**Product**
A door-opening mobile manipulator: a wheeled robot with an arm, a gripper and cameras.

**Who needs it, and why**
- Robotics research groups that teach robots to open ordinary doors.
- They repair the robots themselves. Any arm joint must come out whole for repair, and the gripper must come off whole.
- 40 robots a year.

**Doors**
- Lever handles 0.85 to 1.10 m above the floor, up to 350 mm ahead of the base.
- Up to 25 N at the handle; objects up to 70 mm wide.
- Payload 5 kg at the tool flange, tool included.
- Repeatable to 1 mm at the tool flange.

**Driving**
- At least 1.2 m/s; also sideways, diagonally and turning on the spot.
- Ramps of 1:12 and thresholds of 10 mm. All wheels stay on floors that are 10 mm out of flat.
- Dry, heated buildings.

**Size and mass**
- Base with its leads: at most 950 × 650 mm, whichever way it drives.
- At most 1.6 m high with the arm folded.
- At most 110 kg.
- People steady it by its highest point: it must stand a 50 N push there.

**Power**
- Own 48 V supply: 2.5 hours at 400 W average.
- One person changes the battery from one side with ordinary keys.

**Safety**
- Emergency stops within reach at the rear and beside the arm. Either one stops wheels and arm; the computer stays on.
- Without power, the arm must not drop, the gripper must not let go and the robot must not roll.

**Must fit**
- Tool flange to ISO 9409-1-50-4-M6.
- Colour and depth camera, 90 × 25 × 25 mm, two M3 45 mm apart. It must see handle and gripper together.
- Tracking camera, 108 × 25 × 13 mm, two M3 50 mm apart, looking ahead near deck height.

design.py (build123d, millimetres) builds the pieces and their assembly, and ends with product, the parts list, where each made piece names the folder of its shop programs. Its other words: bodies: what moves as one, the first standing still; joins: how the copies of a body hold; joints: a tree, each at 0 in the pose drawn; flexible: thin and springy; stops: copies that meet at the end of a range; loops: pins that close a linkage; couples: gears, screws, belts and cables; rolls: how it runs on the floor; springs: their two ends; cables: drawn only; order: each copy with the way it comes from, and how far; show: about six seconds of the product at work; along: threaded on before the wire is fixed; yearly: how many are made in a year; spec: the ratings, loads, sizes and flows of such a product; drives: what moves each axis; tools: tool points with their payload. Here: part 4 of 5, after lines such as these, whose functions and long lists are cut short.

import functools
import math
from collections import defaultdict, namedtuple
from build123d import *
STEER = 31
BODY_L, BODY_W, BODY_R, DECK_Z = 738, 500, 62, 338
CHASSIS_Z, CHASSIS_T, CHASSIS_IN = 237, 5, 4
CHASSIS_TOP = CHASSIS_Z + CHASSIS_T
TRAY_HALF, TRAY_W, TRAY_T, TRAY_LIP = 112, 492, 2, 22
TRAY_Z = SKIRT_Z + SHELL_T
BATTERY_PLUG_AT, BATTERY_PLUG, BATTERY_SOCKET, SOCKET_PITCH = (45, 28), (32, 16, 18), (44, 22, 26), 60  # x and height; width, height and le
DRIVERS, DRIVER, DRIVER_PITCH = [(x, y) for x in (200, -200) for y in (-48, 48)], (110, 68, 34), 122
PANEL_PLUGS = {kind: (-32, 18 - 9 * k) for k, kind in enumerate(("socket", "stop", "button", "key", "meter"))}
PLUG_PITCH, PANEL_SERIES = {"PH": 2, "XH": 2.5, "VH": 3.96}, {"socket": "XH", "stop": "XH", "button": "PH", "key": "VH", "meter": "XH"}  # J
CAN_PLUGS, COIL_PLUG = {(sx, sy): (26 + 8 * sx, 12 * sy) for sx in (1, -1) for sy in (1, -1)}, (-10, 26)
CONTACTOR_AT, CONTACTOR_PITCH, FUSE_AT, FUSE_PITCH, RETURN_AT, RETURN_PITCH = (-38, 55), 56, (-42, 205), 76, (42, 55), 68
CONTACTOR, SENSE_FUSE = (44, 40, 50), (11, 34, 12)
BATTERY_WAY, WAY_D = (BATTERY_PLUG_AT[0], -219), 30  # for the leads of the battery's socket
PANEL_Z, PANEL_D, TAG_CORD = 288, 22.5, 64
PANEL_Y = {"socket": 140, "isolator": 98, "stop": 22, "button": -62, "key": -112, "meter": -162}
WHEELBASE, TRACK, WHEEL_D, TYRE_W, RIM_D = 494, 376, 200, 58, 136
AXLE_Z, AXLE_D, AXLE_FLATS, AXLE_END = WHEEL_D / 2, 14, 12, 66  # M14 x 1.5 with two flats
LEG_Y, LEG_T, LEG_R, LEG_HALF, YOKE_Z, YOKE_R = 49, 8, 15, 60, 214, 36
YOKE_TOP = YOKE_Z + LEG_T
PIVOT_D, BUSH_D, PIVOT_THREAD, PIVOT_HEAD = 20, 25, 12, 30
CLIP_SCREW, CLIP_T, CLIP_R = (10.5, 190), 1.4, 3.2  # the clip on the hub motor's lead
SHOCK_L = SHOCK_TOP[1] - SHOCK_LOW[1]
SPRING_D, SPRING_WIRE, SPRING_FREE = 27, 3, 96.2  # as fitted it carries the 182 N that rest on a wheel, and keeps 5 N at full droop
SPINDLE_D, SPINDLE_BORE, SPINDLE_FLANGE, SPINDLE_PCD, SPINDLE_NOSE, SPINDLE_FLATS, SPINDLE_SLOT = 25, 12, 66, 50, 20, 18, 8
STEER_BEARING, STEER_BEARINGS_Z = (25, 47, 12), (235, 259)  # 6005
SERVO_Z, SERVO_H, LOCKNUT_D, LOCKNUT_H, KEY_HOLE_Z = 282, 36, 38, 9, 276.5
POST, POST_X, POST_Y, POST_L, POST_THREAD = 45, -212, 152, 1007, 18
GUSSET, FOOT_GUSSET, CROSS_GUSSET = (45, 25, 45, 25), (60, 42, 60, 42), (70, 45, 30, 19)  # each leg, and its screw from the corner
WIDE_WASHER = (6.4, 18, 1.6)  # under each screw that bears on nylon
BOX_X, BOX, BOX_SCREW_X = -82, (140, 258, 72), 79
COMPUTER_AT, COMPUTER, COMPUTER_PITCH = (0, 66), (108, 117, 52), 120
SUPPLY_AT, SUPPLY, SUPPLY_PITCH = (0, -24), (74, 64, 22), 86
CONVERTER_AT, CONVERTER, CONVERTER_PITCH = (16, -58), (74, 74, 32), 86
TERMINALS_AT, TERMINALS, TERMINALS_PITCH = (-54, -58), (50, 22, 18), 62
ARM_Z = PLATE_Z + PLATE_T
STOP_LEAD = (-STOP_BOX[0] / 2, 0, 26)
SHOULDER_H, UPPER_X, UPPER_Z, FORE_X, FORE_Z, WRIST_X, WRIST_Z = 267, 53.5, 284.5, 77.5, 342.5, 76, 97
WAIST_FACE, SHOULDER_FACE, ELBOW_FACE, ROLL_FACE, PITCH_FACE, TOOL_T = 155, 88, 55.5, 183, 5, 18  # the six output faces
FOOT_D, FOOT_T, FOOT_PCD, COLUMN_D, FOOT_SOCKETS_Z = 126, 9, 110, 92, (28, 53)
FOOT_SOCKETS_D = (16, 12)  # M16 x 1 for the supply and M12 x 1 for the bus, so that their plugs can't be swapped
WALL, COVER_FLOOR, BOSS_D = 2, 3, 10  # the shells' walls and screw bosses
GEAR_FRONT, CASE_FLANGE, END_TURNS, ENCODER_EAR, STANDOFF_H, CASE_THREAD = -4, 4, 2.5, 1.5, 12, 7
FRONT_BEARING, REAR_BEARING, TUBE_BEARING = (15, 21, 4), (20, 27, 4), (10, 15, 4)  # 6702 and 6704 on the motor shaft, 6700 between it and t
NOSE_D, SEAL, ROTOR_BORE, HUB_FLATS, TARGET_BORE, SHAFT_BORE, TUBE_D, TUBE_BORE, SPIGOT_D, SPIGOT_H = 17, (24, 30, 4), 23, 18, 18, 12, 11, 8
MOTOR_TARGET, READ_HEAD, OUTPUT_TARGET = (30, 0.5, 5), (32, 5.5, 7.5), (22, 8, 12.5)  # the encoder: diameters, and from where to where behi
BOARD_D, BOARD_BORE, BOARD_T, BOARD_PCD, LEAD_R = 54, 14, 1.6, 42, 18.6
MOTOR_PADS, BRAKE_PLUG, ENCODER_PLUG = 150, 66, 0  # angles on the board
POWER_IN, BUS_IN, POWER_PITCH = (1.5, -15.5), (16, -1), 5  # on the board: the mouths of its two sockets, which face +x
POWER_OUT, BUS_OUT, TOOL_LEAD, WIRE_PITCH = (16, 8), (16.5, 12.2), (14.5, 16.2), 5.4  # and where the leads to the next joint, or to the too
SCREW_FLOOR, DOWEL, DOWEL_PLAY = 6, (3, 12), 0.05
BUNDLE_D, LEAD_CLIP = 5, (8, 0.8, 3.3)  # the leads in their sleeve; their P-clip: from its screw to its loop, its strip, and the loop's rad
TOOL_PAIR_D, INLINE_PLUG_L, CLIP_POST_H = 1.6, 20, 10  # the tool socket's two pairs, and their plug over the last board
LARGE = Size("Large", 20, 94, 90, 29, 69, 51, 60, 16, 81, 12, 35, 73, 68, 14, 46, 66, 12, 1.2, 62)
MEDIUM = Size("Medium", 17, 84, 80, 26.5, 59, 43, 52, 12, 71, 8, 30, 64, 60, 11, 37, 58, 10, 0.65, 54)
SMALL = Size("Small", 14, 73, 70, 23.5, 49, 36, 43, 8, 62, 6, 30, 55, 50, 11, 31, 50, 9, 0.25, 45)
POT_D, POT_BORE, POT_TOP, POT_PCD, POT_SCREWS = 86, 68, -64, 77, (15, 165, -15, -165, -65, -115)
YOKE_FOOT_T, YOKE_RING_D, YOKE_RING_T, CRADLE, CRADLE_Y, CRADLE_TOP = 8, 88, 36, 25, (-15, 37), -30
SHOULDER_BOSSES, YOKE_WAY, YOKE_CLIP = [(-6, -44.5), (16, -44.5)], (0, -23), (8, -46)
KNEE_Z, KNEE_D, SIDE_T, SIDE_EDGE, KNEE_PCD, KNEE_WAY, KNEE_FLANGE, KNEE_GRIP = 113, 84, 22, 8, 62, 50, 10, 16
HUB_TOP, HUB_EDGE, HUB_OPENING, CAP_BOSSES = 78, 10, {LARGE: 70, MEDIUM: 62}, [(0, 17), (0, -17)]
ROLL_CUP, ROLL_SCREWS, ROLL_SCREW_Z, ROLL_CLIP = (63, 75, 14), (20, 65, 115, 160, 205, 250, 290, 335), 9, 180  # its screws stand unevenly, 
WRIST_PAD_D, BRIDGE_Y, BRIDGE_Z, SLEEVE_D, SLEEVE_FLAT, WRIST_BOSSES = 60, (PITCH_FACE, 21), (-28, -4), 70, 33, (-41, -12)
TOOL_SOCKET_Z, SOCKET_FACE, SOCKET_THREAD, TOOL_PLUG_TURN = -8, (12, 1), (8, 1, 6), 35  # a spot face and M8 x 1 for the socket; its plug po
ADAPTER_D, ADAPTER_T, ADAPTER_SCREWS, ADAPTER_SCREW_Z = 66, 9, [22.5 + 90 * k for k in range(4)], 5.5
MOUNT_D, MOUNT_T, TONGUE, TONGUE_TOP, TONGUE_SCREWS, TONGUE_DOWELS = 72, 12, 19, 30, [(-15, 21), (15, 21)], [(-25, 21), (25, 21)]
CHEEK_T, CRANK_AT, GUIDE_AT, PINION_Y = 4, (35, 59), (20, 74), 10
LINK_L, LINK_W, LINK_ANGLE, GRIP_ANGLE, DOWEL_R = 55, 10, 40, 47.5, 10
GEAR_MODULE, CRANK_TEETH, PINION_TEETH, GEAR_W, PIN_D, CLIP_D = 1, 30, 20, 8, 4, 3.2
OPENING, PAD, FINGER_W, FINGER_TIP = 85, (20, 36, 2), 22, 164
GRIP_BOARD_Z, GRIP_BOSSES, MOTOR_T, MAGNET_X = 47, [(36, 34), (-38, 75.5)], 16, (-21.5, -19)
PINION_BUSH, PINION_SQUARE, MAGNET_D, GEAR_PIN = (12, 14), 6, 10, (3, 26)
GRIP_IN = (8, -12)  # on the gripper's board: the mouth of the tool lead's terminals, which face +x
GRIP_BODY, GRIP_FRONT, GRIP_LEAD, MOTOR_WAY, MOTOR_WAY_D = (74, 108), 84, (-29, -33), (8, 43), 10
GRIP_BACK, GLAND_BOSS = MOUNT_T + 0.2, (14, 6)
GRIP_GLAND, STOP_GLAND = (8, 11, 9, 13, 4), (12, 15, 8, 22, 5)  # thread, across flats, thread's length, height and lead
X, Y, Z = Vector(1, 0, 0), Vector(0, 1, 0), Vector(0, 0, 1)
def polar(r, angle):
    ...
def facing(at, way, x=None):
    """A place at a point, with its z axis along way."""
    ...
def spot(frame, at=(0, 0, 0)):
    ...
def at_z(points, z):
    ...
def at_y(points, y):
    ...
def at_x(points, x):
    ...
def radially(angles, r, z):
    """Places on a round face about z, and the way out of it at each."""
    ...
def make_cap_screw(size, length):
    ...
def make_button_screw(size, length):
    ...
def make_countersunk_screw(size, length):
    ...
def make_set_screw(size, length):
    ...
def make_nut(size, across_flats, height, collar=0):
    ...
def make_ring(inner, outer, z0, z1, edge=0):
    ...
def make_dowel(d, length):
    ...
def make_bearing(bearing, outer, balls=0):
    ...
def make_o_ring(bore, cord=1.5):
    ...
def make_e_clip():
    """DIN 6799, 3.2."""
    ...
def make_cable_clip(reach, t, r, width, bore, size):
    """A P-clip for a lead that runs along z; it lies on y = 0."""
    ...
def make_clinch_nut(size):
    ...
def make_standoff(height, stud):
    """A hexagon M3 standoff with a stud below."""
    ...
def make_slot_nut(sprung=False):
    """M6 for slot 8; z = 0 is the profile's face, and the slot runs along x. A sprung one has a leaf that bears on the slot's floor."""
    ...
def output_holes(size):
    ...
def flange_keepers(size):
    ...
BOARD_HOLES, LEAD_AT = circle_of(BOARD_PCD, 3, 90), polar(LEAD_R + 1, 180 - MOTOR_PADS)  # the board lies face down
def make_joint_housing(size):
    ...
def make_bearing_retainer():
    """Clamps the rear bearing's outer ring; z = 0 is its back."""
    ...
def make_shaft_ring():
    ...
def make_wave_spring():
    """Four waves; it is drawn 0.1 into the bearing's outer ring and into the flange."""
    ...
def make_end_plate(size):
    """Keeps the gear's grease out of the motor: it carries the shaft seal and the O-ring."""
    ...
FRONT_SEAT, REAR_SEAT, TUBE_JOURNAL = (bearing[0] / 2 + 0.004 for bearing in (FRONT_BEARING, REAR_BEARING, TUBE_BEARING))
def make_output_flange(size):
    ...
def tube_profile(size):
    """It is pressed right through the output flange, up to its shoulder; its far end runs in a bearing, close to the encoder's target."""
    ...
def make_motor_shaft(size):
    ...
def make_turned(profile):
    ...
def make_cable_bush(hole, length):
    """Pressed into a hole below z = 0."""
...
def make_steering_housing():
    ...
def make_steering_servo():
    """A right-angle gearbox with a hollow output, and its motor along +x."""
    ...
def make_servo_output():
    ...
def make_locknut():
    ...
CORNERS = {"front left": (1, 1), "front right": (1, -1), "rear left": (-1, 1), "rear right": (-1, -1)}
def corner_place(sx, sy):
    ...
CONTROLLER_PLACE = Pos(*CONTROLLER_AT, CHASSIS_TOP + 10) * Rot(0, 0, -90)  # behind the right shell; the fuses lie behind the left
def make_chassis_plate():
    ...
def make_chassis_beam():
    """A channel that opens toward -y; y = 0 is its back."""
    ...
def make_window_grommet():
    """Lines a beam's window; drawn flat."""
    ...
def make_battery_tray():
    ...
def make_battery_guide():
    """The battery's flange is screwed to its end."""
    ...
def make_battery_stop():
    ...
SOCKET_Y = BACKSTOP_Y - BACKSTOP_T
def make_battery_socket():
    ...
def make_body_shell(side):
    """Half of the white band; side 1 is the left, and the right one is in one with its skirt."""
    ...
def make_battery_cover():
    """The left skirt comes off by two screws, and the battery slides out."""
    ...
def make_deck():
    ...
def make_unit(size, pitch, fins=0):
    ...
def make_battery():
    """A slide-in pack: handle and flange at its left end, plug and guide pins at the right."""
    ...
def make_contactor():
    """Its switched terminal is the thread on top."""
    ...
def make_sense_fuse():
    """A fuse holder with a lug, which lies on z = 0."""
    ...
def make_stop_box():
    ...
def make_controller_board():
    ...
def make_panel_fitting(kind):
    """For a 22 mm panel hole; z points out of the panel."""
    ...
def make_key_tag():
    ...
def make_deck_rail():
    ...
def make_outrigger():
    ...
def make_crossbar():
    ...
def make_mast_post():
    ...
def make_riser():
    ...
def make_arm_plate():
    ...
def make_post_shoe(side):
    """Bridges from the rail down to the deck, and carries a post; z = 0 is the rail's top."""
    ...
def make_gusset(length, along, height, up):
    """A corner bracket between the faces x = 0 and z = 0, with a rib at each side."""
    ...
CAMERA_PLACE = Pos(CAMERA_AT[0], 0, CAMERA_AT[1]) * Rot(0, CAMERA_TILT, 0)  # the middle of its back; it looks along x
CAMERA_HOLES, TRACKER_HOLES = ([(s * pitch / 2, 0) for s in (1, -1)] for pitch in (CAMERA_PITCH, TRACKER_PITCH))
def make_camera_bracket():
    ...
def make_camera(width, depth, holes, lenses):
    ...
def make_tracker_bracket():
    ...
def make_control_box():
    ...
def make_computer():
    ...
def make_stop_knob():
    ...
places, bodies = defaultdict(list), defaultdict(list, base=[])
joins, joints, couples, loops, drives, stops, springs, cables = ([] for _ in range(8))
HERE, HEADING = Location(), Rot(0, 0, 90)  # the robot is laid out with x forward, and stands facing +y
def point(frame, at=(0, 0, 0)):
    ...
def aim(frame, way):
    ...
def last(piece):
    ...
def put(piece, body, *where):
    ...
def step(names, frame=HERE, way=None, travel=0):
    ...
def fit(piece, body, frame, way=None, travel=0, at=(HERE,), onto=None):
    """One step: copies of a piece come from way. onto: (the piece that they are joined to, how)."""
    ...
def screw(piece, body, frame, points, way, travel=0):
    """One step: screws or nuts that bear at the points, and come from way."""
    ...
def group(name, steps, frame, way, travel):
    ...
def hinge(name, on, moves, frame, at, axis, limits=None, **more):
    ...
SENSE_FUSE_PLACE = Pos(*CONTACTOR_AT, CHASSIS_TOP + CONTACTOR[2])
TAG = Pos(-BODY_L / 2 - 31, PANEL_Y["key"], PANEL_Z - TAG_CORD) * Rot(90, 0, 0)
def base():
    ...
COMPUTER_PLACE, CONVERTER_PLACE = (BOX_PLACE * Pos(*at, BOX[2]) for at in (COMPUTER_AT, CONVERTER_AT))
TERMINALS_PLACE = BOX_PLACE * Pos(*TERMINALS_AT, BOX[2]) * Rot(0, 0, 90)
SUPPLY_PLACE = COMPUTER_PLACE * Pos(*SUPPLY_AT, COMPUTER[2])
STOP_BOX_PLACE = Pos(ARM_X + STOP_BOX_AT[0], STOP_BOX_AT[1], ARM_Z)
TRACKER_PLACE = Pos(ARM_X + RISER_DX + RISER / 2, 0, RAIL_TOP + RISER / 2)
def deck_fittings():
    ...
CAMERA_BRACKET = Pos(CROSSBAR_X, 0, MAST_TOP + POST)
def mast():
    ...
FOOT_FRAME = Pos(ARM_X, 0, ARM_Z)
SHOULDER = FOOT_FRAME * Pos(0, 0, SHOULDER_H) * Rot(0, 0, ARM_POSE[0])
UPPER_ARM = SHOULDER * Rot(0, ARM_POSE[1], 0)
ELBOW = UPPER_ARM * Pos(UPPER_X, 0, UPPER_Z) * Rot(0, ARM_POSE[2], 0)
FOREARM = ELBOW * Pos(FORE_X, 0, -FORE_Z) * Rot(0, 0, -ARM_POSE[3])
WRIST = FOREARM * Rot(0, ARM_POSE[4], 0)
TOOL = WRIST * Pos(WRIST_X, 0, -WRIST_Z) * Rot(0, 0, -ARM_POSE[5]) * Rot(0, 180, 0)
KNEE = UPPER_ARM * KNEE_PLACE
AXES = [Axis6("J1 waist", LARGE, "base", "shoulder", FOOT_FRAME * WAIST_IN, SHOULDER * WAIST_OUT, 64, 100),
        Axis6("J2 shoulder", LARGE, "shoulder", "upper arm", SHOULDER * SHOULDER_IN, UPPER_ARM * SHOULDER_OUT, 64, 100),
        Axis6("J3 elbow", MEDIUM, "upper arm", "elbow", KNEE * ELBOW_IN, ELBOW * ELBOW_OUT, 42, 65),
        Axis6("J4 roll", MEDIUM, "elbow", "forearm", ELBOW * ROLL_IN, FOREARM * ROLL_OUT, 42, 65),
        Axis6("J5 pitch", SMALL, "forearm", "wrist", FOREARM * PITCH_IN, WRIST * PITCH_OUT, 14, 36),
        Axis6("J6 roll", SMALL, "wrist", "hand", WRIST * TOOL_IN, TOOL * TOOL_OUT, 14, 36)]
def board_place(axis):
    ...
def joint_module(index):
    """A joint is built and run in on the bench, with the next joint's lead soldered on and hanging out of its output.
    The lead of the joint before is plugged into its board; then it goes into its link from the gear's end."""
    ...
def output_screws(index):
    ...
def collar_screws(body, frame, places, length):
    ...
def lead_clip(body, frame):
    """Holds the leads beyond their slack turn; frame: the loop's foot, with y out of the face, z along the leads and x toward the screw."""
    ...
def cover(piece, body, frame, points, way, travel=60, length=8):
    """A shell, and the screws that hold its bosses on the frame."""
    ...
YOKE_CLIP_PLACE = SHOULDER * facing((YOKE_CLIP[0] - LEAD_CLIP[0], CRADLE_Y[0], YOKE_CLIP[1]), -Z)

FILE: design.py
ROLL_CLIP_PLACE = FOREARM * ROLL_OUT * Rot(0, 0, ROLL_CLIP) * facing((MEDIUM.out_pcd / 2 - LEAD_CLIP[0], 0, SCREW_FLOOR), -Y)
TOOL_SLACK = board_place(AXES[5]) * Rot(0, 0, -30)  # x toward the board's last screw, which lies under the wrist cap
TOOL_CLIP_PLACE = TOOL_SLACK * facing((BOARD_PCD / 2 - LEAD_CLIP[0], 0, BOARD_T + CLIP_POST_H), -Y)
INLINE_PLUG_AT = (0, LEAD_CLIP[2], 3)


def hub_cap(piece, index):
    axis = AXES[index]
    return cover(piece, axis.moves, axis.output, at_z(CAP_BOSSES, SCREW_FLOOR), Z, 25)


def wrist_cover(piece, side):
    return cover(piece, "wrist", WRIST, [(WRIST_X, side * SLEEVE_FLAT, z) for z in WRIST_BOSSES], Y * side, 75)


def arm():
    """From the foot to the wrist: each lead is drawn through its link and plugged in before a cap or shell closes its way."""
    steps = [fit("Arm foot", "base", FOOT_FRAME, Z, 20), screw("Cap screw M5x20", "base", FOOT_FRAME, at_z(FOOT_SCREWS, FOOT_T), Z),
             *(screw(piece, "base", FOOT_FRAME, [(FOOT_FLAT, 0, z)], -X, 12) for piece, z in zip(("Supply socket", "Bus socket"), FOOT_SOCKETS_Z)), *joint_module(0)]
    column = [fit("Waist column", "shoulder", SHOULDER), fit("Joint dowel", "shoulder", SHOULDER, Z, 10, [Pos(*POT_DOWEL, POT_TOP + 4 - DOWEL[1])], ("Waist column", "press"))]
    steps += [*group("waist column", column, SHOULDER, Z, 10), output_screws(0), fit("Shoulder yoke", "shoulder", SHOULDER, Z, 10),
              screw("Cap screw M4x16", "shoulder", SHOULDER, at_z(POT_HOLES, POT_TOP + YOKE_FOOT_T), Z), *lead_clip("shoulder", YOKE_CLIP_PLACE), *joint_module(1)]
    for side, piece in ((1, "Front shoulder shell"), (-1, "Rear shoulder shell")):
        steps += cover(piece, "shoulder", SHOULDER, at_x(SHOULDER_BOSSES, side * CRADLE), X * side)
    upper = [fit("Upper arm", "upper arm", KNEE), fit("Knee dowel", "upper arm", KNEE, Y, 12, [facing(p, Y) for p in at_y(UPPER_DOWELS, SHOULDER_FACE - 7)], ("Upper arm", "press"))]
    steps += [fit("Side link", "upper arm", UPPER_ARM, Y, 10), output_screws(1), *group("upper arm", upper, UPPER_ARM, -Y, 10),
              screw("Cap screw M4x25", "upper arm", UPPER_ARM, at_y(SIDE_HOLES, SHOULDER_FACE + KNEE_GRIP), Y), *joint_module(2), *hub_cap("Shoulder cap", 1),
              fit("Elbow", "elbow", ELBOW, Y, 10), output_screws(2), *joint_module(3), *hub_cap("Elbow cap", 2),
              fit("Roll cup", "forearm", FOREARM * ROLL_OUT, Z, 10), output_screws(3), *lead_clip("forearm", ROLL_CLIP_PLACE),
              fit("Forearm", "forearm", FOREARM, -Z, 20), *collar_screws("forearm", FOREARM, COLLAR_SCREWS, 10), *joint_module(4),
              fit("Wrist frame", "wrist", WRIST, Y, 10), output_screws(4), *joint_module(5), *wrist_cover("Wrist shell", -1), fit("Tool flange", "hand", TOOL, Z, 10), output_screws(5),
              fit("Tool plug", "hand", TOOL, -Y, 10, [TOOL_PLUG_PLACE]),  # its pigtail goes back through the last joint, and is plugged in over that board
              fit("Tool lead grip", "hand", AXES[5].output, Z, 16, [Pos(0, 0, SPIGOT_H)], ("Small cable tube", "press"))]
    clipped = [fit("Lead clip", "wrist", TOOL_CLIP_PLACE), fit("In-line plug", "wrist", TOOL_CLIP_PLACE, Z, 12, [Pos(INLINE_PLUG_AT)], ("Lead clip", "clamp"))]
    steps += [*group("clipped plug", clipped, TOOL_CLIP_PLACE, Y, 8), screw("Button screw M3x6", "wrist", TOOL_CLIP_PLACE, [(*LEAD_CLIP[:2], 0)], Y), *wrist_cover("Wrist cap", 1)]
    return steps


GRIP_BOARD = TOOL * facing((-CHEEK_X - 10, 0, GRIP_BOARD_Z), -X, -Y)


def gripper():
    """Built on the bench, and put on and taken off whole."""
    flat = lambda x: facing((x, 0, 0), X, Y)
    spin = lambda at, angle: facing((0, *at), X, Y) * Rot(0, 0, angle)
    pin = lambda kind, body, at, half: [fit(kind, body, TOOL, X, 2 * half + 4, [facing((half, *at), X)]), fit("E-clip", body, TOOL, Y * math.copysign(1, at[0]), 5, [facing((-half - 0.72, *at), X, Y * -math.copysign(1, at[0]))])]

    def cheek(side):
        place = TOOL * flat(side * (TONGUE + CHEEK_T) / 2 - CHEEK_T / 2)
        bushed = [fit("Gripper cheek", "hand", place), fit("Pinion bush", "hand", place, Z, 6, [Pos(*PINION_AT)], ("Gripper cheek", "press")),
                  fit("Cable bush", "hand", place, -Z, 6, [facing((*MOTOR_WAY, 0), -Z)], ("Gripper cheek", "press"))]
        return [*group(f"cheek {side}", bushed, TOOL, X * side, 30), screw("Button screw M4x12", "hand", TOOL, at_x(TONGUE_SCREWS, side * CHEEK_X), X * side)]

    adapter = [fit("Gripper adapter", "hand", TOOL), fit("Flange dowel", "hand", TOOL, -Z, 8, [Pos(*TOOL_PIN, -6)], ("Gripper adapter", "press"))]
    steps = [fit("Gripper mount", "hand", TOOL), fit("Cheek dowel", "hand", TOOL, X, 26, [facing(p, X) for p in at_x(TONGUE_DOWELS, -13)], ("Gripper mount", "press")), *cheek(-1),
             fit("Drive pinion", "pinion", TOOL, X, 15, [spin(PINION_AT, 1.5)]), *cheek(1), fit("Idler pinion", "idler", TOOL, -Y, 50, [spin(IDLER_AT, 7.5)]), *pin("Pivot pin", "hand", IDLER_AT, CHEEK_X)]
    travel = (-2, GRIP_ANGLE)
    for side, hand in ((1, "right"), (-1, "left")):
        crank, guide, finger = (f"{hand} {part}" for part in ("crank", "guide link", "finger"))
        crank_at, guide_at, knuckle, finger_pin = ((side * y, z) for y, z in (CRANK_AT, GUIDE_AT, KNUCKLE, FINGER_PIN))
        link = lambda at: Pos(0, *at) * Rot(-side * LINK_ANGLE, 0, 0)
        steps += [fit("Crank gear", crank, TOOL, Y * side, 30, [spin(crank_at, 90 - side * LINK_ANGLE + GEAR_PHASE)]), fit("Finger link", crank, TOOL, (0, side * REACH[0], REACH[1]), 35, [link(crank_at)]),
                  *pin("Pivot pin", "hand", crank_at, CHEEK_X), fit("Gear pin", crank, TOOL, X, 28, [link(crank_at) * facing((-GEAR_PIN[1] / 2, 0, DOWEL_R), X)], ("Crank gear", "press"))]
        joins.append([last("Gear pin"), last("Finger link"), "press"])
        turned = Rot(0, 0, 90 - 90 * side)
        tip = [fit("Gripper finger", finger, TOOL * turned), fit("Finger pad", finger, TOOL * turned, -Y, 5, [facing((0, OPENING / 2, PAD_Z), Y)], ("Gripper finger", "glue"))]
        steps += [fit("Finger link", guide, TOOL, Z, 20, [link(guide_at)]), *pin("Pivot pin", "hand", guide_at, CHEEK_X),
                  *group(finger, tip, TOOL, Z, 25), *pin("Finger pin", finger, knuckle, LINK_HALF), *pin("Finger pin", finger, finger_pin, LINK_HALF)]
        hinge("grip" if side > 0 else crank, "hand", crank, TOOL, (0, *crank_at), X * side, travel)
        hinge(guide, "hand", guide, TOOL, (0, *guide_at), X * side, travel)
        hinge(finger, crank, finger, TOOL, (0, *knuckle), X * -side, travel)
        loops.append({"between": [guide, finger], "at": point(TOOL, (0, *finger_pin)), "axis": aim(TOOL, X)})
    motor = put("Gripper motor", "hand", TOOL * flat(CHEEK_X)) + put("Gripper motor shaft", "pinion", TOOL * spin(PINION_AT, 1.5))
    steps += [step(motor, TOOL, X, 25), screw("Cap screw M3x20", "hand", TOOL, at_x(GRIP_MOTOR_SCREWS, CHEEK_X + MOTOR_T), X),
              fit("Gripper magnet", "pinion", TOOL, -X, 6, [spin(PINION_AT, 0)], ("Drive pinion", "glue")),
              screw("Short standoff", "hand", TOOL, at_x(GRIP_POSTS, -CHEEK_X), -X, 8), fit("Gripper board", "hand", GRIP_BOARD, Z, 10),
              screw("Button screw M3x6", "hand", GRIP_BOARD, at_z(BOARD_HOLES, BOARD_T), Z)]
    lead_in = TOOL * facing((*GRIP_LEAD, GRIP_BACK), -Z, Y)
    glanded = [fit("Gripper board cover", "hand", TOOL), fit("Gripper gland", "hand", lead_in, Z, 12), fit("Gland nut", "hand", lead_in, -Z, 6, [facing(-Z * GLAND_BOSS[1], -Z)])]
    steps += [*cover("Gripper motor cover", "hand", TOOL, at_x(GRIP_BOSSES, CHEEK_X), X, 45, 6), *group("board cover", glanded, TOOL, -X, 45),
              screw("Button screw M3x6", "hand", TOOL, at_x(GRIP_BOSSES, -CHEEK_X - COVER_FLOOR), -X, 35)]
    hinge("pinion", "hand", "pinion", TOOL, (0, *PINION_AT), X)
    hinge("idler", "hand", "idler", TOOL, (0, *IDLER_AT), X)
    stops.append({"joint": "grip", "at": travel[0], "between": ["Gear pin-1", "Gripper cheek-1"]})
    couples.extend([{"follows": "pinion", "drive": "grip", "ratio": -CRANK_TEETH / PINION_TEETH, "between": ["Drive pinion-1", "Crank gear-1"]},
                    {"follows": "idler", "drive": "pinion", "ratio": -1, "between": ["Idler pinion-1", "Drive pinion-1"]},
                    {"follows": "left crank", "drive": "idler", "ratio": PINION_TEETH / CRANK_TEETH, "between": ["Crank gear-2", "Idler pinion-1"]}])
    drives.append({"joint": "grip", "by": motor, "rated": 3.3, "peak": 6, "speed": 70, "brake": True})
    return [*group("gripper adapter", adapter, TOOL, Z, 10), screw("Button screw M6x16", "hand", TOOL, at_z(TOOL_SCREWS, ADAPTER_FLOOR), Z),
            *group("gripper", steps, TOOL, Z, 15), *collar_screws("hand", TOOL, radially(ADAPTER_SCREWS, MOUNT_D / 2, ADAPTER_SCREW_Z), 8)]


order = base() + deck_fittings() + arm() + gripper() + mast()


# ================================================================ cables
def cable(d, finish, *runs, loose=False):
    """Runs of (body, frame, corners). Each corner is rounded to a little over three diameters, or as widely as a loose lead can lie."""
    corners = [(body, spot(frame, p)) for body, frame, points in runs for p in points]
    legs = [b - a for (_, a), (_, b) in zip(corners, corners[1:])]
    through = [(*corners[0], legs[0])]
    for (body, here), before, after in zip(corners[1:], legs, legs[1:]):
        reach = max(3.1 * d * math.tan(math.radians(before.get_angle(after)) / 2), 0.48 * min(before.length, after.length) * loose)
        through += [(body, here - before.normalized() * reach, before), (body, here + after.normalized() * reach, after)] if reach > 0.3 else [(body, here, after)]
    through.append((*corners[-1], legs[-1]))
    cables.append({"d": d, "finish": finish, "through": [[body, point(HERE, at), aim(HERE, way.normalized())] for body, at, way in through]})


def lead(d, finish, *corners):
    cable(d, finish, ("base", HERE, corners))


def loose_lead(d, finish, *corners):
    cable(d, finish, ("base", HERE, corners), loose=True)


RED, BLACK, WHITE, GREY = "red rubber", "black rubber", "white rubber", "grey rubber"

# Supply rails
#   48 V, 60 A  battery -> its blind-mate socket -> isolator -> fuse box -> contactor -> the four corner drivers, and back by the return bar (7 and 6 mm leads)
#   48 V, 2 A   fuse box -> key switch -> vehicle controller board, which makes 5 V and 3.3 V (2.5 and 1.6 mm)
#   48 V, 20 A  fuse box -> rear socket -> arm converter's inlet -> computer converter (4, 8 and 5 mm); the charger takes the same socket
#   24 V, 20 A  arm converter -> control box -> arm socket -> drive boards J1 to J6, in a chain (6 and 7 mm, then two loose fine-stranded FEP cores of
#               1 mm2 and 1.8 mm, soldered to one board and plugged into the next by an XT30, 15 A lasting and 30 A peak); the arm draws 8 A, and 17 A for a second
#   24 V, 2 A   fuse on the board of J6 -> in-line plug -> tool plug -> gripper board (a pair of 1.6 mm, and the 4 mm tool lead)
#   19 V, 5 A   computer converter -> computer (4 mm); its USB ports give 5 V, 0.9 A to each camera (4 mm)
# Drivers and inputs
#   hub motor, its brake and encoder   corner driver, 5 A lasting and 13 A of its 20 A peak; 5 mm lead through the hollow spindle
#   steering servo and its encoder     the same driver's second axis, 8 A peak; 5 mm lead
#   corner drivers                     CAN and torque-off from the vehicle controller board (3 mm), which takes the computer's orders through the rear socket
#   joint motor and its thermistor     bridge of the joint's drive board, at most 13.5 A lasting and 21 A for a second; the motor's own wires, soldered (3.6 mm together)
#   joint brake                        low-side switch of that board; plug J4, 1.5 mm lead
#   motor and output encoder           one read head between the two targets, which have no lead; plug J5, 2 mm lead. It keeps the count of turns without power, while the brake holds the joint
#   gripper motor                      H-bridge of the gripper board, which sets the force by the current; 2 mm lead. Sensor U2 reads the magnet on the pinion
#   drive boards and gripper board     RS-485 from the control box (5 mm, then a pair of 2.2 mm with a JST GH plug), which hangs on the computer's Ethernet (5 mm); 120 ohms end the bus
#   stop loops A and B                 each runs through one contact of the rear button, the rear socket, the terminal block, the control box and one contact of the deck button.
#                                      A is at 48 V and feeds the contactor's coil; B is at ground and holds off the drivers' torque-off; the control box watches both and cuts the arm.
#                                      The board compares the loops, and starts only if the switched rail has fallen; the computer stays on
#   contactor                          coil (3 mm). The board charges the drivers over 47 ohms and reads the switched rail through a core of its own (1.6 mm),
#                                      which has a 2 A fuse right on the switched terminal
#   start button, battery meter        plugs of the vehicle controller board (pairs of 1.4 and 1.6 mm)
# On that board a lead fits only a socket with its own pin-out: key VH 2, start button PH 2, meter XH 2, contactor XH 3, corners XH 4, rear stop XH 5, deck XH 7
def base_cables():
    panel, driver_top, servo = 26 - BODY_L / 2, CHASSIS_TOP + DRIVER[2], SERVO_Z + SERVO_H / 2
    (wx, wy), (fx, fy), (kx, ky), (rx, ry) = BATTERY_WAY, FUSE_AT, CONTACTOR_AT, RETURN_AT
    contactor_top, return_top, outlet = CHASSIS_TOP + CONTACTOR[2], CHASSIS_TOP + 22, TRAY_Z + TRAY_T + BATTERY_PLUG_AT[1]
    battery = lambda dx, z: [(wx + dx, SOCKET_Y - BATTERY_SOCKET[2], outlet), (wx + dx, wy, outlet), (wx + dx, wy, z)]
    fuse = lambda dx: [(fx + dx, fy - 20, 262), (fx + dx, fy - 35, 262)]
    plug = lambda at, z: [spot(CONTROLLER_PLACE, (*at, height)) for height in (BOARD_T, z - CHASSIS_TOP - 10)]
    lead(7, RED, *battery(6, 289), (80, 102, 289), (-290, 93, PANEL_Z), (panel, 93, PANEL_Z))
    lead(7, RED, *fuse(-14), (fx - 14, 113, 292), (-290, 103, PANEL_Z), (panel, 103, PANEL_Z))
    lead(7, BLACK, *battery(-6, 289), (rx + 21, ry, 289), (rx + 21, ry, return_top))
    lead(7, RED, *fuse(8), (fx + 8, 125, 277), (fx + 8, ky + 20, 277))
    lead(4, RED, *fuse(-25), (fx - 25, 120, 269), (-185, 120, 272), (-235, 138, 274), (-300, 140, PANEL_Z - 2), (panel, 143, PANEL_Z - 2))
    lead(4, BLACK, (rx - 22, ry + 7, return_top), (rx - 22, ry + 7, 311), (rx - 22, 120, 311), (-185, 120, 311), (-235, 138, 303), (-300, 138, PANEL_Z + 4), (panel, 138, PANEL_Z + 4))
    lead(2.5, RED, *fuse(-3), (fx - 3, 122, 270), (-80, 85, 270), (-80, -96, 291), (-290, -96, 291), (-320, -108, PANEL_Z + 3), (panel, -108, PANEL_Z + 3))
    for (kind, at), lane in zip(PANEL_PLUGS.items(), (6, -6, -72, -86, -106)):
        y, core = PANEL_Y[kind] - 5, 1.4 if kind == "button" else 1.6
        cores = {"socket": [(3, GREY, 0, 284)], "stop": [(2.2, RED, -1.5, 283), (2.2, GREY, 1.5, 285.5)]}  # each stop loop has a sheathed pair of its own
        for d, finish, pitches, z in cores.get(kind, [(core, RED, -0.5, 283), (core, BLACK, 0.5, 285.5)]):
            foot, bend = plug((at[0] + pitches * PLUG_PITCH[PANEL_SERIES[kind]], at[1]), z)
            if kind == "key" and finish == BLACK:
                lead(d, finish, foot, bend + Z * 3, (bend.X, -40, z + 3), (rx - 22, ry - 7, z + 3), (rx - 22, ry - 7, return_top))
            else:
                low = z - 5 * (kind == "socket")  # under the isolator's leads
                lead(d, finish, foot, bend, (bend.X, lane, z), (-275, lane, z), *([(-324, math.copysign(122, y), low)] if abs(y) > 120 else []), (-332, y, low), (panel, y, low))
    lead(3, GREY, *plug(COIL_PLUG, 276), (28, -160, 276), (28, -100, 276), (kx + 12, 10, 276), (kx + 12, ky - 20, 276))
    sense = spot(SENSE_FUSE_PLACE, (0, 5 - SENSE_FUSE[1], SENSE_FUSE[2] / 2))
    lead(1.6, RED, *plug((COIL_PLUG[0] + PLUG_PITCH["XH"], COIL_PLUG[1]), 279), (28, -162, 279), (28, -100, 279), (kx + 18, 2, 279), (kx + 18, 14, sense.Z), (kx, 14, sense.Z), sense)
    for name, (sx, sy) in CORNERS.items():
        flip = lambda *points: [(sx * x, sy * y, z) for x, y, z in points]
        start, back = (kx + 10 * sx, ky + 9 * sy), (rx + 7 * sx - 3, ry + 7 * sy)
        lead(6, RED, (*start, contactor_top), (*start, 322), *flip((172, 46, 322), (172, 46, driver_top)))
        lead(6, BLACK, (*back, return_top), (*back, 309), *([(-5, 16 + 14 * sy, 309)] if sx < 0 else []), *flip((152, 34, 309), (152, 34, driver_top)))
        foot, bend = plug(CAN_PLUGS[sx, sy], 299 + 3.5 * sx + 1.5 * sy)
        lead(3, GREY, foot, bend, (bend.X, -60 + 30 * sy, bend.Z), *flip((128, 20, bend.Z), (200, 20, bend.Z), (200, 20, driver_top)))
        lead(5, BLACK, *flip((119, TRACK / 2, servo), (92, TRACK / 2, servo), (92, 66, 264), (145, 66, 264)))
        leg, turned, low = f"{name} leg", corner_place(sx, sy) * Rot(0, 0, STEER), YOKE_TOP + 2.6
        cable(5, BLACK, ("base", HERE, flip((190, 66, driver_top), (190, 66, 304), (112, 100, 304), (108, 150, 306), (150, TRACK / 2, 330), (WHEELBASE / 2, TRACK / 2, 330))),
              (leg, turned, [(0, 0, 290), (0, -3, low), (0, LEG_Y + LEG_T + CLIP_R, low), (0, LEG_Y + LEG_T + CLIP_R, 172)]), (f"{name} swing arm", turned, [(0, 92, 135), (0, 92, AXLE_Z), (0, AXLE_END, AXLE_Z)]))
    cable(1, "light grey cord", ("base", TAG, [(0, y, z) for y, z in ((TAG_CORD, 0), (TAG_CORD, 4), (0, 4), (0, -4), (TAG_CORD, -4), (TAG_CORD, -0.1))]))


def deck_cables():
    converter, terminal = CONVERTER_PLACE.position, lambda side, y: spot(TERMINALS_PLACE, (y - TERMINALS_AT[1], -side * TERMINALS[1] / 2, 10))
    computer, supply = (lambda *p: spot(COMPUTER_PLACE, p)), (lambda *p: spot(SUPPLY_PLACE, p))
    inlet = lambda y, z: (converter.X - CONVERTER[0] / 2, y, z)
    loose_lead(8, BLACK, (-BODY_L / 2 - 38, PANEL_Y["socket"], PANEL_Z), (-448, 140, 280), (-436, 76, 236), (-405, 8, 352), (-335, -4, 343), (-262, -10, 343), (-225, -44, 390), (-190, -64, 450), inlet(-70, 450))
    lead(4, GREY, inlet(-72, 435), terminal(1, -72))  # the deck lead's signal cores
    lead(3, GREY, terminal(-1, -56), (-166, -56, 435), (-166, -56, 405), (BOX_X - BOX[0] / 2, -56, 405))
    loose_lead(5, "#d8d3b0 rubber", inlet(-40, 452), (-170, -26, 449), (-174, -10, 474), (-165, 20, 490), supply(-SUPPLY[0] / 2, -6, 13))
    loose_lead(4, BLACK, supply(SUPPLY[0] / 2, 10, 13), supply(85, 10, 13), computer(85, 10, 25), computer(COMPUTER[0] / 2, 10, 25))
    loose_lead(6, WHITE, (converter.X + CONVERTER[0] / 2, -80, 440), (24, -80, 440), (24, -80, 395), (BOX_X + BOX[0] / 2, -80, 395))
    loose_lead(5, WHITE, computer(14, -COMPUTER[1] / 2 + 3, 19.5), computer(14, -78, 19.5), (-36, -12, 474), (14, 40, 474), (14, 40, 408), (BOX_X + BOX[0] / 2, 40, 408))
    loose_lead(4, BLACK, computer(-10, -COMPUTER[1] / 2 + 3, 19.5), computer(-10, -70, 19.5), (-130, -2, 428), (-170, -4, 432), (-176, 70, 400), (-262, 104, 376), (-250, 30, 380), (-205, -44, 435), terminal(-1, -44))
    for d, z, y in zip((7, 5), FOOT_SOCKETS_Z, (-24, -50)):
        loose_lead(d, WHITE, (BOX_X + BOX[0] / 2, y, 380 + z / 3), (14, y, 380 + z / 3), (24, 0, ARM_Z + z), spot(FOOT_FRAME, (FOOT_FLAT - 34, 0, z)))
    stop = spot(STOP_BOX_PLACE, Vector(STOP_LEAD) - X * STOP_GLAND[3])
    loose_lead(5, BLACK, stop, (40, stop.Y, stop.Z), (30, -112, 378), (BOX_X + BOX[0] / 2, -112, 378))
    loose_lead(4, BLACK, spot(TRACKER_PLACE, (16, -54, 0)), (228, -116, 368), (236, -112, 424), (236, -40, 456), (228, 176, 410), (42, 186, 400), (8, 120, 445), computer(COMPUTER[0] / 2, 40, 20))
    inner, lens = 4 - POST_Y + POST / 2, CAMERA_BRACKET * CAMERA_PLACE
    # the spare length of the camera's lead, wound round the post
    coil = [(POST_X - 4 + x, y - POST_Y, 432 + 0.4 * x - 1.6 * k) for k, (x, y) in enumerate(polar(50, 180 + 60 * k) for k in range(17))]
    loose_lead(4, BLACK, spot(lens, (10, -45, 0)), spot(lens, (10, -72, 0)), (-126, -90, 1430), (-126, -100, 1362), (-205, -118, 1350), (-226, -118, 1260), (-226, inner, 1200), (-226, inner, 560), (-250, inner, 470), *coil, (-215, -70, 450), computer(-30, -90, 19.5), computer(-30, 3 - COMPUTER[1] / 2, 19.5))


def slack_turn(r, first, heights, sense=1):
    """Corners of a loose turn about z."""
    return [(*polar(r, first + sense * 60 * k), z) for k, z in enumerate(heights)]


def leaving(axis, d, beside, solder):
    """From its solder on the board, through the grip and the cable tube."""
    top = BOARD_T + 3.2 * d
    return (axis.on, board_place(axis), [(*solder, BOARD_T), (*solder, top), (*beside, top), (*beside, -20)])


def arm_cables(d, finish, beside, solder, socket, rise, inlet):
    """From board to board through the hollow joints; beside: its place in the bundle. The waist and the forearm, which turn all round, have slack beyond the tube."""
    s, t = beside
    arrive = lambda i, *before: (AXES[i].on, board_place(AXES[i]), [*before, (socket[0] + 4 * d, socket[1], BOARD_T + rise), (*socket, BOARD_T + rise)])
    run = lambda i, frame, *points: (AXES[i].moves, frame, points)
    through = lambda i, *runs: cable(d, finish, leaving(AXES[i], d, beside, solder), *runs)
    shifted = lambda points: [(x, y, z + 2 * s + t) for x, y, z in points]
    cable(d, finish, ("base", FOOT_FRAME, [(FOOT_FLAT + 8, s, inlet), (-29, s, inlet)]), arrive(0))
    clip_y = CRADLE_Y[0] - LEAD_CLIP[2] + t
    through(0, run(0, SHOULDER, (s, t, -97), *shifted(slack_turn(24, 0, (-97, -94, -91, -88, -85))), (s, YOKE_WAY[1] + t, -81), (s, clip_y, -56), (s, clip_y, -35)), arrive(1))
    way = SHOULDER_FACE + 13 + t
    through(1, run(1, UPPER_ARM, (s, way, t), (s, way, KNEE_Z + t)), run(1, KNEE, (s, 10, 5 + t), (s, -22 + t, 100)), arrive(2, (45, socket[1], BOARD_T + rise)))
    through(2, run(2, ELBOW, (t, 69, s), (47, 66, s), (62, 48, s - 15), (84, 14, s - 34)), arrive(3, (socket[0] + 4 * d, socket[1], 26)))
    clip = lambda z: (t, LEAD_CLIP[2] + s, z)
    through(3, run(3, AXES[3].output, (s, t, 21), *shifted(slack_turn(23, 60, (21, 20, 18, 15), -1))), run(3, ROLL_CLIP_PLACE, clip(-9), clip(10)),
            run(3, FOREARM, (s, -24 + t, 152), (s, -34 + t, 128), (s, -53 + t, 107), (s, -67 + t, 80)), arrive(4, (45, socket[1], BOARD_T + rise - 3)))
    through(4, run(4, WRIST, (t, 31, s), (30, 27, s + 3)), arrive(5))


def hand_cables():
    """The tool socket's pigtail is gripped where it enters the last joint's tube. It twists there and in a slack turn under the wrist's dome, and ends in the clipped plug."""
    socket, end = Vector(TOOL_SOCKET), INLINE_PLUG_L / 2
    x, y, z = spot(TOOL_SLACK.inverse() * TOOL_CLIP_PLACE, INLINE_PLUG_AT)
    for finish, side, solder in ((RED, -1, TOOL_LEAD), (GREY, 1, BUS_OUT)):
        s = side * (TOOL_PAIR_D / 2 + 0.05)
        turn_corners = [(*polar(20 + k + 1.15 * s, 60 * k - 120), height) for k, height in enumerate((23.5, 23, 22.5, 21.5, 20, 18.5, 17))]
        cable(TOOL_PAIR_D, finish, ("hand", TOOL, [(s, socket.Y + SOCKET_THREAD[2] - 1, socket.Z), (s, -16, socket.Z), (s, -9, -6), (s, 0, -6), (s, 0, -30)]),
              ("wrist", TOOL_SLACK, [(0, s, 24), (-18 - s, s, 24), *turn_corners, (x + s, -24 - s, z), (x + s, y - end, z)]))
        cable(TOOL_PAIR_D, finish, ("wrist", TOOL_SLACK, [(x + s, y + end, z), (x + s, y + end + 2, z)]), ("wrist", board_place(AXES[5]), [(*solder, z), (*solder, BOARD_T)]))
    # the outer loop hangs ahead of the wrist, so that it clears the wrist all round
    outlet = lambda beyond: spot(TOOL_PLUG_PLACE, (TOOL_PLUG[0] + beyond, 0, TOOL_PLUG[1]))
    loop = [outlet(0), outlet(20), (26, -102, -48), (-14, -108, -36), (GRIP_LEAD[0], -62, -17), (*GRIP_LEAD, -17), (*GRIP_LEAD, GRIP_BOARD_Z + GRIP_IN[1])]
    cable(4, BLACK, ("hand", TOOL, loop), ("hand", GRIP_BOARD, [(*GRIP_IN, BOARD_T + 4)]), loose=True)
    cable(2, GREY, ("hand", TOOL, [(-CHEEK_X - 8, *MOTOR_WAY), (CHEEK_X, *MOTOR_WAY)]))
    for axis in AXES:
        size = axis.size
        under = lambda r, angle, z: (*polar(r, 180 - angle), z)
        cable(3.6, RED, (axis.on, axis.case, [(*LEAD_AT, size.board), (*LEAD_AT, size.core[0] - END_TURNS)]))
        cable(1.5, GREY, (axis.on, axis.case, [under(LEAD_R + 3, BRAKE_PLUG, z) for z in (size.board + 2, size.brake_back)]))
        cable(2, GREY, (axis.on, axis.case, [under(LEAD_R, ENCODER_PLUG, size.board + 2), under(READ_HEAD[0] / 2 - 0.5, ENCODER_PLUG, size.brake_back - READ_HEAD[2])]))


base_cables()
deck_cables()
for colour, pole in ((RED, 1), (BLACK, -1)):
    arm_cables(1.8, colour, (0.95 * pole, -0.9), (POWER_OUT[0] + pole * WIRE_PITCH / 2, POWER_OUT[1]), (POWER_IN[0], POWER_IN[1] + pole * POWER_PITCH / 2), 2.6, FOOT_SOCKETS_Z[0])
arm_cables(2.2, GREY, (0, 0.9), BUS_OUT, BUS_IN, 2.2, FOOT_SOCKETS_Z[1])
hand_cables()


def copies(name, piece):
    return [place * piece for place in places[name]]


if __name__ == "__main__":
    assembly = Compound(children=[
        *copies("Chassis plate", make_chassis_plate()),  # Chassis plate
        *copies("Chassis beam", make_chassis_beam()),  # Chassis beam
        *copies("Battery tray", make_battery_tray()),  # Battery tray
        *copies("Battery guide", make_battery_guide()),  # Battery guide
        *copies("Battery stop", make_battery_stop()),  # Battery stop
        *copies("Battery cover", make_battery_cover()),  # Battery cover
        *copies("Left body shell", make_body_shell(1)),  # Left body shell
        *copies("Right body shell", make_body_shell(-1)),  # Right body shell
        *copies("Deck", make_deck()),  # Deck
        *copies("Steering housing", make_steering_housing()),  # Steering housing
        *copies("Steering spindle", make_steering_spindle()),  # Steering spindle
        *copies("Steering spacer", make_turned(STEER_SPACER)),  # Steering spacer
        *copies("Wheel leg", make_wheel_leg()),  # Wheel leg
        *copies("Mirrored wheel leg", make_mirrored_wheel_leg()),  # Mirrored wheel leg
        *copies("Swing arm", make_swing_arm()),  # Swing arm
        *copies("Swing bush", make_turned(SWING_BUSH)),  # Swing bush
        *copies("Swing pin", make_swing_pin()),  # Swing pin
        *copies("Upper damper sleeve", make_turned(shock_sleeve_profile(LEG_Y + LEG_T))),  # Upper damper sleeve
        *copies("Lower damper sleeve", make_turned(shock_sleeve_profile(SWING_BACK))),  # Lower damper sleeve
        *copies("Suspension spring", make_coil_spring()),  # Suspension spring
        *copies("Damper body", make_damper_body()),  # Damper body
        *copies("Damper rod", make_damper_rod()),  # Damper rod
        *copies("Hub motor stator", make_hub_stator()),  # Hub motor stator
        *copies("Hub motor rotor", make_hub_rotor()),  # Hub motor rotor
        *copies("Tyre", make_tyre()),  # Tyre
        *copies("Steering servo", make_steering_servo()),  # Steering servo
        *copies("Steering servo output", make_servo_output()),  # Steering servo output
        *copies("Steering bearing outer ring", make_bearing(STEER_BEARING, True)),  # Steering bearing outer ring
        *copies("Front bearing outer ring", make_bearing(FRONT_BEARING, True, 0.6)),  # Front bearing outer ring
        *copies("Rear bearing outer ring", make_bearing(REAR_BEARING, True, 0.6)),  # Rear bearing outer ring
        *copies("Tube bearing outer ring", make_bearing(TUBE_BEARING, True, 0.6)),  # Tube bearing outer ring
        *copies("Steering bearing inner ring", make_bearing(STEER_BEARING, False)),  # Steering bearing inner ring
        *copies("Front bearing inner ring", make_bearing(FRONT_BEARING, False, 0.6)),  # Front bearing inner ring
        *copies("Rear bearing inner ring", make_bearing(REAR_BEARING, False, 0.6)),  # Rear bearing inner ring
        *copies("Tube bearing inner ring", make_bearing(TUBE_BEARING, False, 0.6)),  # Tube bearing inner ring
        *copies("Spindle locknut", make_locknut()),  # Spindle locknut
        *copies("Stop pin", make_ring(5.2, 8.08, 0, 20, 0.6)),  # Stop pin
        *copies("Lock nut M12", make_nut(PIVOT_THREAD, 18, 10.8, 3.6)),  # Lock nut M12
        *copies("Axle nut", make_nut(AXLE_D, 21, 12.8, 4.2)),  # Axle nut
        *copies("Washer M6", make_ring(6.4, 12, 0, 1.6)),  # Washer M6
        *copies("Wide washer M6", make_ring(*WIDE_WASHER[:2], 0, WIDE_WASHER[2])),  # Wide washer M6
        *copies("Battery", make_battery()),  # Battery
        *copies("Battery socket", make_battery_socket()),  # Battery socket
        *copies("Corner driver", make_unit(DRIVER, DRIVER_PITCH, 7)),  # Corner driver
        *copies("Contactor", make_contactor()),  # Contactor
        *copies("Sense fuse", make_sense_fuse()),  # Sense fuse
        *copies("Fuse box", make_unit((64, 40, 28), FUSE_PITCH)),  # Fuse box
        *copies("Vehicle controller board", make_controller_board()),  # Vehicle controller board
        *copies("Power and CAN socket", make_panel_fitting("socket")),  # Power and CAN socket
        *copies("Battery isolator", make_panel_fitting("isolator")),  # Battery isolator
        *copies("Rear stop button", make_panel_fitting("stop")),  # Rear stop button
        *copies("Start button", make_panel_fitting("button")),  # Start button
        *copies("Key switch", make_panel_fitting("key")),  # Key switch
        *copies("Battery meter", make_panel_fitting("meter")),  # Battery meter
        *copies("Panel nut", make_nut(22, 27, 4)),  # Panel nut
        *copies("Key tag", make_key_tag()),  # Key tag
        *copies("Clinch nut M3", make_clinch_nut(3)),  # Clinch nut M3
        *copies("Clinch nut M4", make_clinch_nut(4)),  # Clinch nut M4
        *copies("Window grommet", make_window_grommet()),  # Window grommet
        *copies("Battery lead bush", make_cable_bush(WAY_D, CHASSIS_T)),  # Battery lead bush
        *copies("Spindle bush", make_cable_bush(SPINDLE_BORE, 4)),  # Spindle bush
        *copies("Return bar", make_unit((56, 26, 22), RETURN_PITCH)),  # Return bar
        *copies("Terminal block", make_unit(TERMINALS, TERMINALS_PITCH)),  # Terminal block
        *copies("Deck rail", make_deck_rail()),  # Deck rail
        *copies("Riser", make_riser()),  # Riser
        *copies("Arm plate", make_arm_plate()),  # Arm plate
        *copies("Mast post", make_mast_post()),  # Mast post
        *copies("Outrigger", make_outrigger()),  # Outrigger
        *copies("Crossbar", make_crossbar()),  # Crossbar
        *copies("Left post shoe", make_post_shoe(1)),  # Left post shoe
        *copies("Right post shoe", make_post_shoe(-1)),  # Right post shoe
        *copies("Gusset", make_gusset(*GUSSET)),  # Gusset
        *copies("Foot gusset", make_gusset(*FOOT_GUSSET)),  # Foot gusset
        *copies("Blue gusset", make_gusset(*CROSS_GUSSET)),  # Blue gusset
        *copies("Camera bracket", make_camera_bracket()),  # Camera bracket
        *copies("Tracker bracket", make_tracker_bracket()),  # Tracker bracket
        *copies("Slot nut", make_slot_nut()),  # Slot nut
        *copies("Sprung slot nut", make_slot_nut(True)),  # Sprung slot nut
        *copies("Depth camera", make_camera(90, 25, CAMERA_HOLES, (-32, -17, 12, 33))),  # Depth camera
        *copies("Tracking camera", make_camera(108, 13, TRACKER_HOLES, (-32, 32))),  # Tracking camera
        *copies("Arm control box", make_control_box()),  # Arm control box
        *copies("Computer", make_computer()),  # Computer
        *copies("Arm converter", make_unit(CONVERTER, CONVERTER_PITCH, 8)),  # Arm converter
        *copies("Computer converter", make_unit(SUPPLY, SUPPLY_PITCH)),  # Computer converter
        *copies("Stop box", make_stop_box()),  # Stop box
        *copies("Stop box gland", make_gland(*STOP_GLAND)),  # Stop box gland
        *copies("Stop knob", make_stop_knob()),  # Stop knob
        *copies("Large joint housing", make_joint_housing(LARGE)),  # Large joint housing
        *copies("Large end plate", make_end_plate(LARGE)),  # Large end plate
        *copies("Large output flange", make_output_flange(LARGE)),  # Large output flange
        *copies("Large motor shaft", make_motor_shaft(LARGE)),  # Large motor shaft
        *copies("Large cable tube", make_turned(tube_profile(LARGE))),  # Large cable tube
        *copies("Large flexspline", make_flexspline(LARGE)),  # Large flexspline
        *copies("Large circular spline", make_circular_spline(LARGE)),  # Large circular spline
        *copies("Large wave generator", make_wave_generator(LARGE)),  # Large wave generator
        *copies("Large stator", make_stator(LARGE)),  # Large stator
        *copies("Large rotor", make_rotor(LARGE)),  # Large rotor
        *copies("Large brake", make_brake(LARGE)),  # Large brake
        *copies("Large brake disc", make_brake_disc(LARGE)),  # Large brake disc
        *copies("Large O-ring", make_o_ring(LARGE.o_ring)),  # Large O-ring
        *copies("Medium joint housing", make_joint_housing(MEDIUM)),  # Medium joint housing
        *copies("Medium end plate", make_end_plate(MEDIUM)),  # Medium end plate
        *copies("Medium output flange", make_output_flange(MEDIUM)),  # Medium output flange
        *copies("Medium motor shaft", make_motor_shaft(MEDIUM)),  # Medium motor shaft
        *copies("Medium cable tube", make_turned(tube_profile(MEDIUM))),  # Medium cable tube
        *copies("Medium flexspline", make_flexspline(MEDIUM)),  # Medium flexspline
        *copies("Medium circular spline", make_circular_spline(MEDIUM)),  # Medium circular spline
        *copies("Medium wave generator", make_wave_generator(MEDIUM)),  # Medium wave generator
        *copies("Medium stator", make_stator(MEDIUM)),  # Medium stator
        *copies("Medium rotor", make_rotor(MEDIUM)),  # Medium rotor
        *copies("Medium brake", make_brake(MEDIUM)),  # Medium brake
        *copies("Medium brake disc", make_brake_disc(MEDIUM)),  # Medium brake disc
        *copies("Medium O-ring", make_o_ring(MEDIUM.o_ring)),  # Medium O-ring
        *copies("Small joint housing", make_joint_housing(SMALL)),  # Small joint housing
        *copies("Small end plate", make_end_plate(SMALL)),  # Small end plate
        *copies("Small output flange", make_output_flange(SMALL)),  # Small output flange
        *copies("Small motor shaft", make_motor_shaft(SMALL)),  # Small motor shaft
        *copies("Small cable tube", make_turned(tube_profile(SMALL))),  # Small cable tube
        *copies("Small flexspline", make_flexspline(SMALL)),  # Small flexspline
        *copies("Small circular spline", make_circular_spline(SMALL)),  # Small circular spline
        *copies("Small wave generator", make_wave_generator(SMALL)),  # Small wave generator
        *copies("Small stator", make_stator(SMALL)),  # Small stator
        *copies("Small rotor", make_rotor(SMALL)),  # Small rotor
        *copies("Small brake", make_brake(SMALL)),  # Small brake
        *copies("Small brake disc", make_brake_disc(SMALL)),  # Small brake disc
        *copies("Small O-ring", make_o_ring(SMALL.o_ring)),  # Small O-ring
        *copies("Bearing retainer", make_bearing_retainer()),  # Bearing retainer
        *copies("Wave spring", make_wave_spring()),  # Wave spring
        *copies("Shaft ring", make_shaft_ring()),  # Shaft ring
        *copies("Tube bush", make_cable_bush(TUBE_BORE, 2.8)),  # Tube bush
        *copies("Board bush", make_cable_bush(BOARD_BORE, BOARD_T + 0.4)),  # Board bush
        *copies("Cable bush", make_cable_bush(MOTOR_WAY_D, CHEEK_T)),  # Cable bush

        *copies("Cable clip", make_cable_clip(CLIP_SCREW[0], CLIP_T, CLIP_R, 10, 5, 4)),  # Cable clip
        *copies("Lead clip", make_cable_clip(*LEAD_CLIP, 7, BUNDLE_D, 3)),  # Lead clip
        *copies("Lead grip", make_lead_grip(BOARD_BORE, BUNDLE_D, BOARD_T + 0.4)),  # Lead grip
        *copies("Tool lead grip", make_lead_grip(TUBE_BORE, 2 * TOOL_PAIR_D + 0.1, 6)),  # Tool lead grip
        *copies("In-line plug", make_inline_plug()),  # In-line plug
        *copies("Shaft seal", make_ring(SEAL[0], SEAL[1] + 0.04, -2, SEAL[2] - 2, 0.3)),  # Shaft seal
        *copies("Encoder read head", make_read_head()),  # Encoder read head
        *copies("Motor encoder target", make_motor_target()),  # Motor encoder target
        *copies("Output encoder target", make_output_target()),  # Output encoder target
        *copies("Thermal pad", make_heat_pad()),  # Thermal pad
        *copies("Drive board", make_drive_board()),  # Drive board
        *copies("Joint standoff 18", make_standoff(STANDOFF_H, 18)),  # Joint standoff 18
        *copies("Joint standoff 16", make_standoff(STANDOFF_H, 16)),  # Joint standoff 16
        *copies("Short standoff", make_standoff(10, 4)),  # Short standoff
        *copies("Clip standoff", make_standoff(CLIP_POST_H, 6)),  # Clip standoff
        *copies("Arm foot", make_foot()),  # Arm foot
        *copies("Waist column", make_waist_column()),  # Waist column
        *copies("Shoulder yoke", make_shoulder_yoke()),  # Shoulder yoke
        *copies("Side link", make_side_link()),  # Side link
        *copies("Upper arm", make_upper_arm()),  # Upper arm
        *copies("Elbow", make_elbow()),  # Elbow
        *copies("Roll cup", make_roll_cup()),  # Roll cup
        *copies("Forearm", make_forearm()),  # Forearm
        *copies("Wrist frame", make_wrist_frame()),  # Wrist frame
        *copies("Tool flange", make_tool_flange()),  # Tool flange
        *copies("Front shoulder shell", make_shoulder_shell(1)),  # Front shoulder shell
        *copies("Rear shoulder shell", make_shoulder_shell(-1)),  # Rear shoulder shell
        *copies("Shoulder cap", make_hub_cap(LARGE, SIDE_T)),  # Shoulder cap
        *copies("Elbow cap", make_hub_cap(MEDIUM, HUB_TOP - ELBOW_FACE)),  # Elbow cap
        *copies("Wrist cap", make_wrist_shell(1)),  # Wrist cap
        *copies("Wrist shell", make_wrist_shell(-1)),  # Wrist shell
        *copies("Gripper motor cover", make_gripper_cover(1)),  # Gripper motor cover
        *copies("Gripper board cover", make_gripper_cover(-1)),  # Gripper board cover
        *copies("Supply socket", make_foot_socket(FOOT_SOCKETS_D[0])),  # Supply socket
        *copies("Bus socket", make_foot_socket(FOOT_SOCKETS_D[1])),  # Bus socket
        *copies("Tool plug", make_tool_plug()),  # Tool plug
        *copies("Gripper gland", make_gland(*GRIP_GLAND)),  # Gripper gland
        *copies("Gland nut", make_nut(*GRIP_GLAND[:2], 2.5)),  # Gland nut
        *copies("Gripper adapter", make_gripper_adapter()),  # Gripper adapter
        *copies("Gripper mount", make_gripper_mount()),  # Gripper mount
        *copies("Gripper cheek", make_gripper_cheek()),  # Gripper cheek
        *copies("Finger link", make_finger_link()),  # Finger link
        *copies("Gripper finger", make_finger()),  # Gripper finger
        *copies("Finger pad", make_finger_pad()),  # Finger pad
        *copies("Crank gear", make_crank_gear()),  # Crank gear
        *copies("Drive pinion", make_pinion(True)),  # Drive pinion
        *copies("Idler pinion", make_pinion(False)),  # Idler pinion
        *copies("Pinion bush", make_ring(PINION_BUSH[0], PINION_BUSH[1] + 0.04, 0, CHEEK_T, 0.2)),  # Pinion bush
        *copies("Pivot pin", make_turned(pivot_pin_profile(2 * CHEEK_X))),  # Pivot pin
        *copies("Finger pin", make_turned(pivot_pin_profile(2 * LINK_HALF))),  # Finger pin
        *copies("E-clip", make_e_clip()),  # E-clip
        *copies("Gear pin", make_ring(1.9, GEAR_PIN[0] + 0.08, 0, GEAR_PIN[1], 0.25)),  # Gear pin
        *copies("Cheek dowel", make_dowel(4, 26)),  # Cheek dowel
        *copies("Joint dowel", make_dowel(*DOWEL)),  # Joint dowel
        *copies("Knee dowel", make_dowel(4, 10)),  # Knee dowel
        *copies("Flange dowel", make_dowel(6, 12)),  # Flange dowel
        *copies("Gripper magnet", make_ring(0, MAGNET_D, *MAGNET_X, 0.2)),  # Gripper magnet
        *copies("Gripper motor", make_gripper_motor()),  # Gripper motor
        *copies("Gripper motor shaft", make_gripper_motor_shaft()),  # Gripper motor shaft
        *copies("Gripper board", make_gripper_board()),  # Gripper board
        *copies("Button screw M3x6", make_button_screw(3, 6)),  # Button screw M3x6
        *copies("Button screw M3x8", make_button_screw(3, 8)),  # Button screw M3x8
        *copies("Button screw M4x6", make_button_screw(4, 6)),  # Button screw M4x6
        *copies("Button screw M4x8", make_button_screw(4, 8)),  # Button screw M4x8
        *copies("Button screw M4x12", make_button_screw(4, 12)),  # Button screw M4x12
        *copies("Button screw M5x8", make_button_screw(5, 8)),  # Button screw M5x8
        *copies("Button screw M6x16", make_button_screw(6, 16)),  # Button screw M6x16
        *copies("Cap screw M3x16", make_cap_screw(3, 16)),  # Cap screw M3x16
        *copies("Cap screw M3x20", make_cap_screw(3, 20)),  # Cap screw M3x20
        *copies("Cap screw M3x30", make_cap_screw(3, 30)),  # Cap screw M3x30
        *copies("Cap screw M3x35", make_cap_screw(3, 35)),  # Cap screw M3x35
        *copies("Cap screw M4x10", make_cap_screw(4, 10)),  # Cap screw M4x10
        *copies("Cap screw M4x16", make_cap_screw(4, 16)),  # Cap screw M4x16
        *copies("Cap screw M4x25", make_cap_screw(4, 25)),  # Cap screw M4x25
        *copies("Cap screw M4x45", make_cap_screw(4, 45)),  # Cap screw M4x45
        *copies("Cap screw M5x8", make_cap_screw(5, 8)),  # Cap screw M5x8
        *copies("Cap screw M5x12", make_cap_screw(5, 12)),  # Cap screw M5x12
        *copies("Cap screw M5x20", make_cap_screw(5, 20)),  # Cap screw M5x20
        *copies("Cap screw M6x12", make_cap_screw(6, 12)),  # Cap screw M6x12
        *copies("Cap screw M6x35", make_cap_screw(6, 35)),  # Cap screw M6x35
        *copies("Cap screw M6x45", make_cap_screw(6, 45)),  # Cap screw M6x45
        *copies("Cap screw M6x50", make_cap_screw(6, 50)),  # Cap screw M6x50
        *copies("Cap screw M8x25", make_cap_screw(8, 25)),  # Cap screw M8x25
        *copies("Cap screw M8x50", make_cap_screw(8, 50)),  # Cap screw M8x50
        *copies("Countersunk screw M3x6", make_countersunk_screw(3, 6)),  # Countersunk screw M3x6
        *copies("Countersunk screw M3x8", make_countersunk_screw(3, 8)),  # Countersunk screw M3x8
        *copies("Countersunk screw M4x8", make_countersunk_screw(4, 8)),  # Countersunk screw M4x8
        *copies("Countersunk screw M4x10", make_countersunk_screw(4, 10)),  # Countersunk screw M4x10
        *copies("Set screw M3x4", make_set_screw(3, 4)),  # Set screw M3x4
    ])


def made(name, material, finish, **more):
    return {"folder": name.lower().replace(" ", "_"), "material": material, "finish": finish, **more}


def thread(d, pitch, start, end, male=False):
    return {"male": male, "d": d, "pitch": pitch, "from": list(start), "to": list(end)}


def gear_part(size, grams, tapped=False):
    holes = {"threads": [thread(3, 0.5, (x, y, GEAR_FRONT), (x, y, GEAR_FRONT - 9)) for x, y in output_holes(size) + flange_keepers(size)]} if tapped else {}
    return {"bought": f"strain wave reducer size {size.gear_size}, high-torque hat type, {size.length:g} long, 100:1, hollow, with sealed crossed-roller output bearing", "finish": "steel", "grams": grams, **holes}


def motor_part(size, finish, grams):
    return {"bought": f"frameless brushless motor {size.stator} x {size.stack}, 24 V, 0.06 N m/A, 18 slots, 16 poles, with thermistor", "finish": finish, "grams": grams}


def brake_part(size, finish, grams):
    return {"bought": f"spring-applied brake {size.brake} x {size.brake_t}, 24 V 5 W, {size.holds} N m, hub for a 20 mm shaft with two flats", "finish": finish, "grams": grams}


def bearing_part(number, sizes, grams):
    return {"bought": f"sealed ball bearing {number}-2RS, {' x '.join(map(str, sizes))}", "finish": "steel", "grams": grams}


def gland_part(sizes, pitch, finish, grams):
    size, _, length, _, lead_d = sizes
    return {"bought": f"nylon cable gland M{size} x {pitch}, for a {lead_d} mm lead", "finish": finish, "grams": grams, "material": "PA6", "threads": [thread(size, pitch, (0, 0, 0), (0, 0, -length), True)]}


def standoff_part(height, stud):
    return {"bought": f"hexagon standoff M3 x {height}, stud {stud}", "finish": "brass", "grams": 2, "threads": [thread(3, 0.5, (0, 0, 0), (0, 0, -stud), True), thread(3, 0.5, (0, 0, height), (0, 0, height - 7))]}


HUB_MOTOR = "brushless hub motor 48 V 350 W, 200 mm solid tyre, with encoder and 12 N m parking brake"
SERVO = "geared steering servo motor 48 V 100 W, right-angle gearbox 60:1, hollow output, absolute encoder"
DAMPER = f"coil-over oil damper, {SHOCK_L} mm between eyes; spring {SPRING_WIRE} x {SPRING_D}, free length {SPRING_FREE}, 6 N/mm"
GRIP_MOTOR = "brushed DC worm gear motor 24 V 15 W, 500:1, self-locking, with suppression capacitors and a 6 mm square shaft"
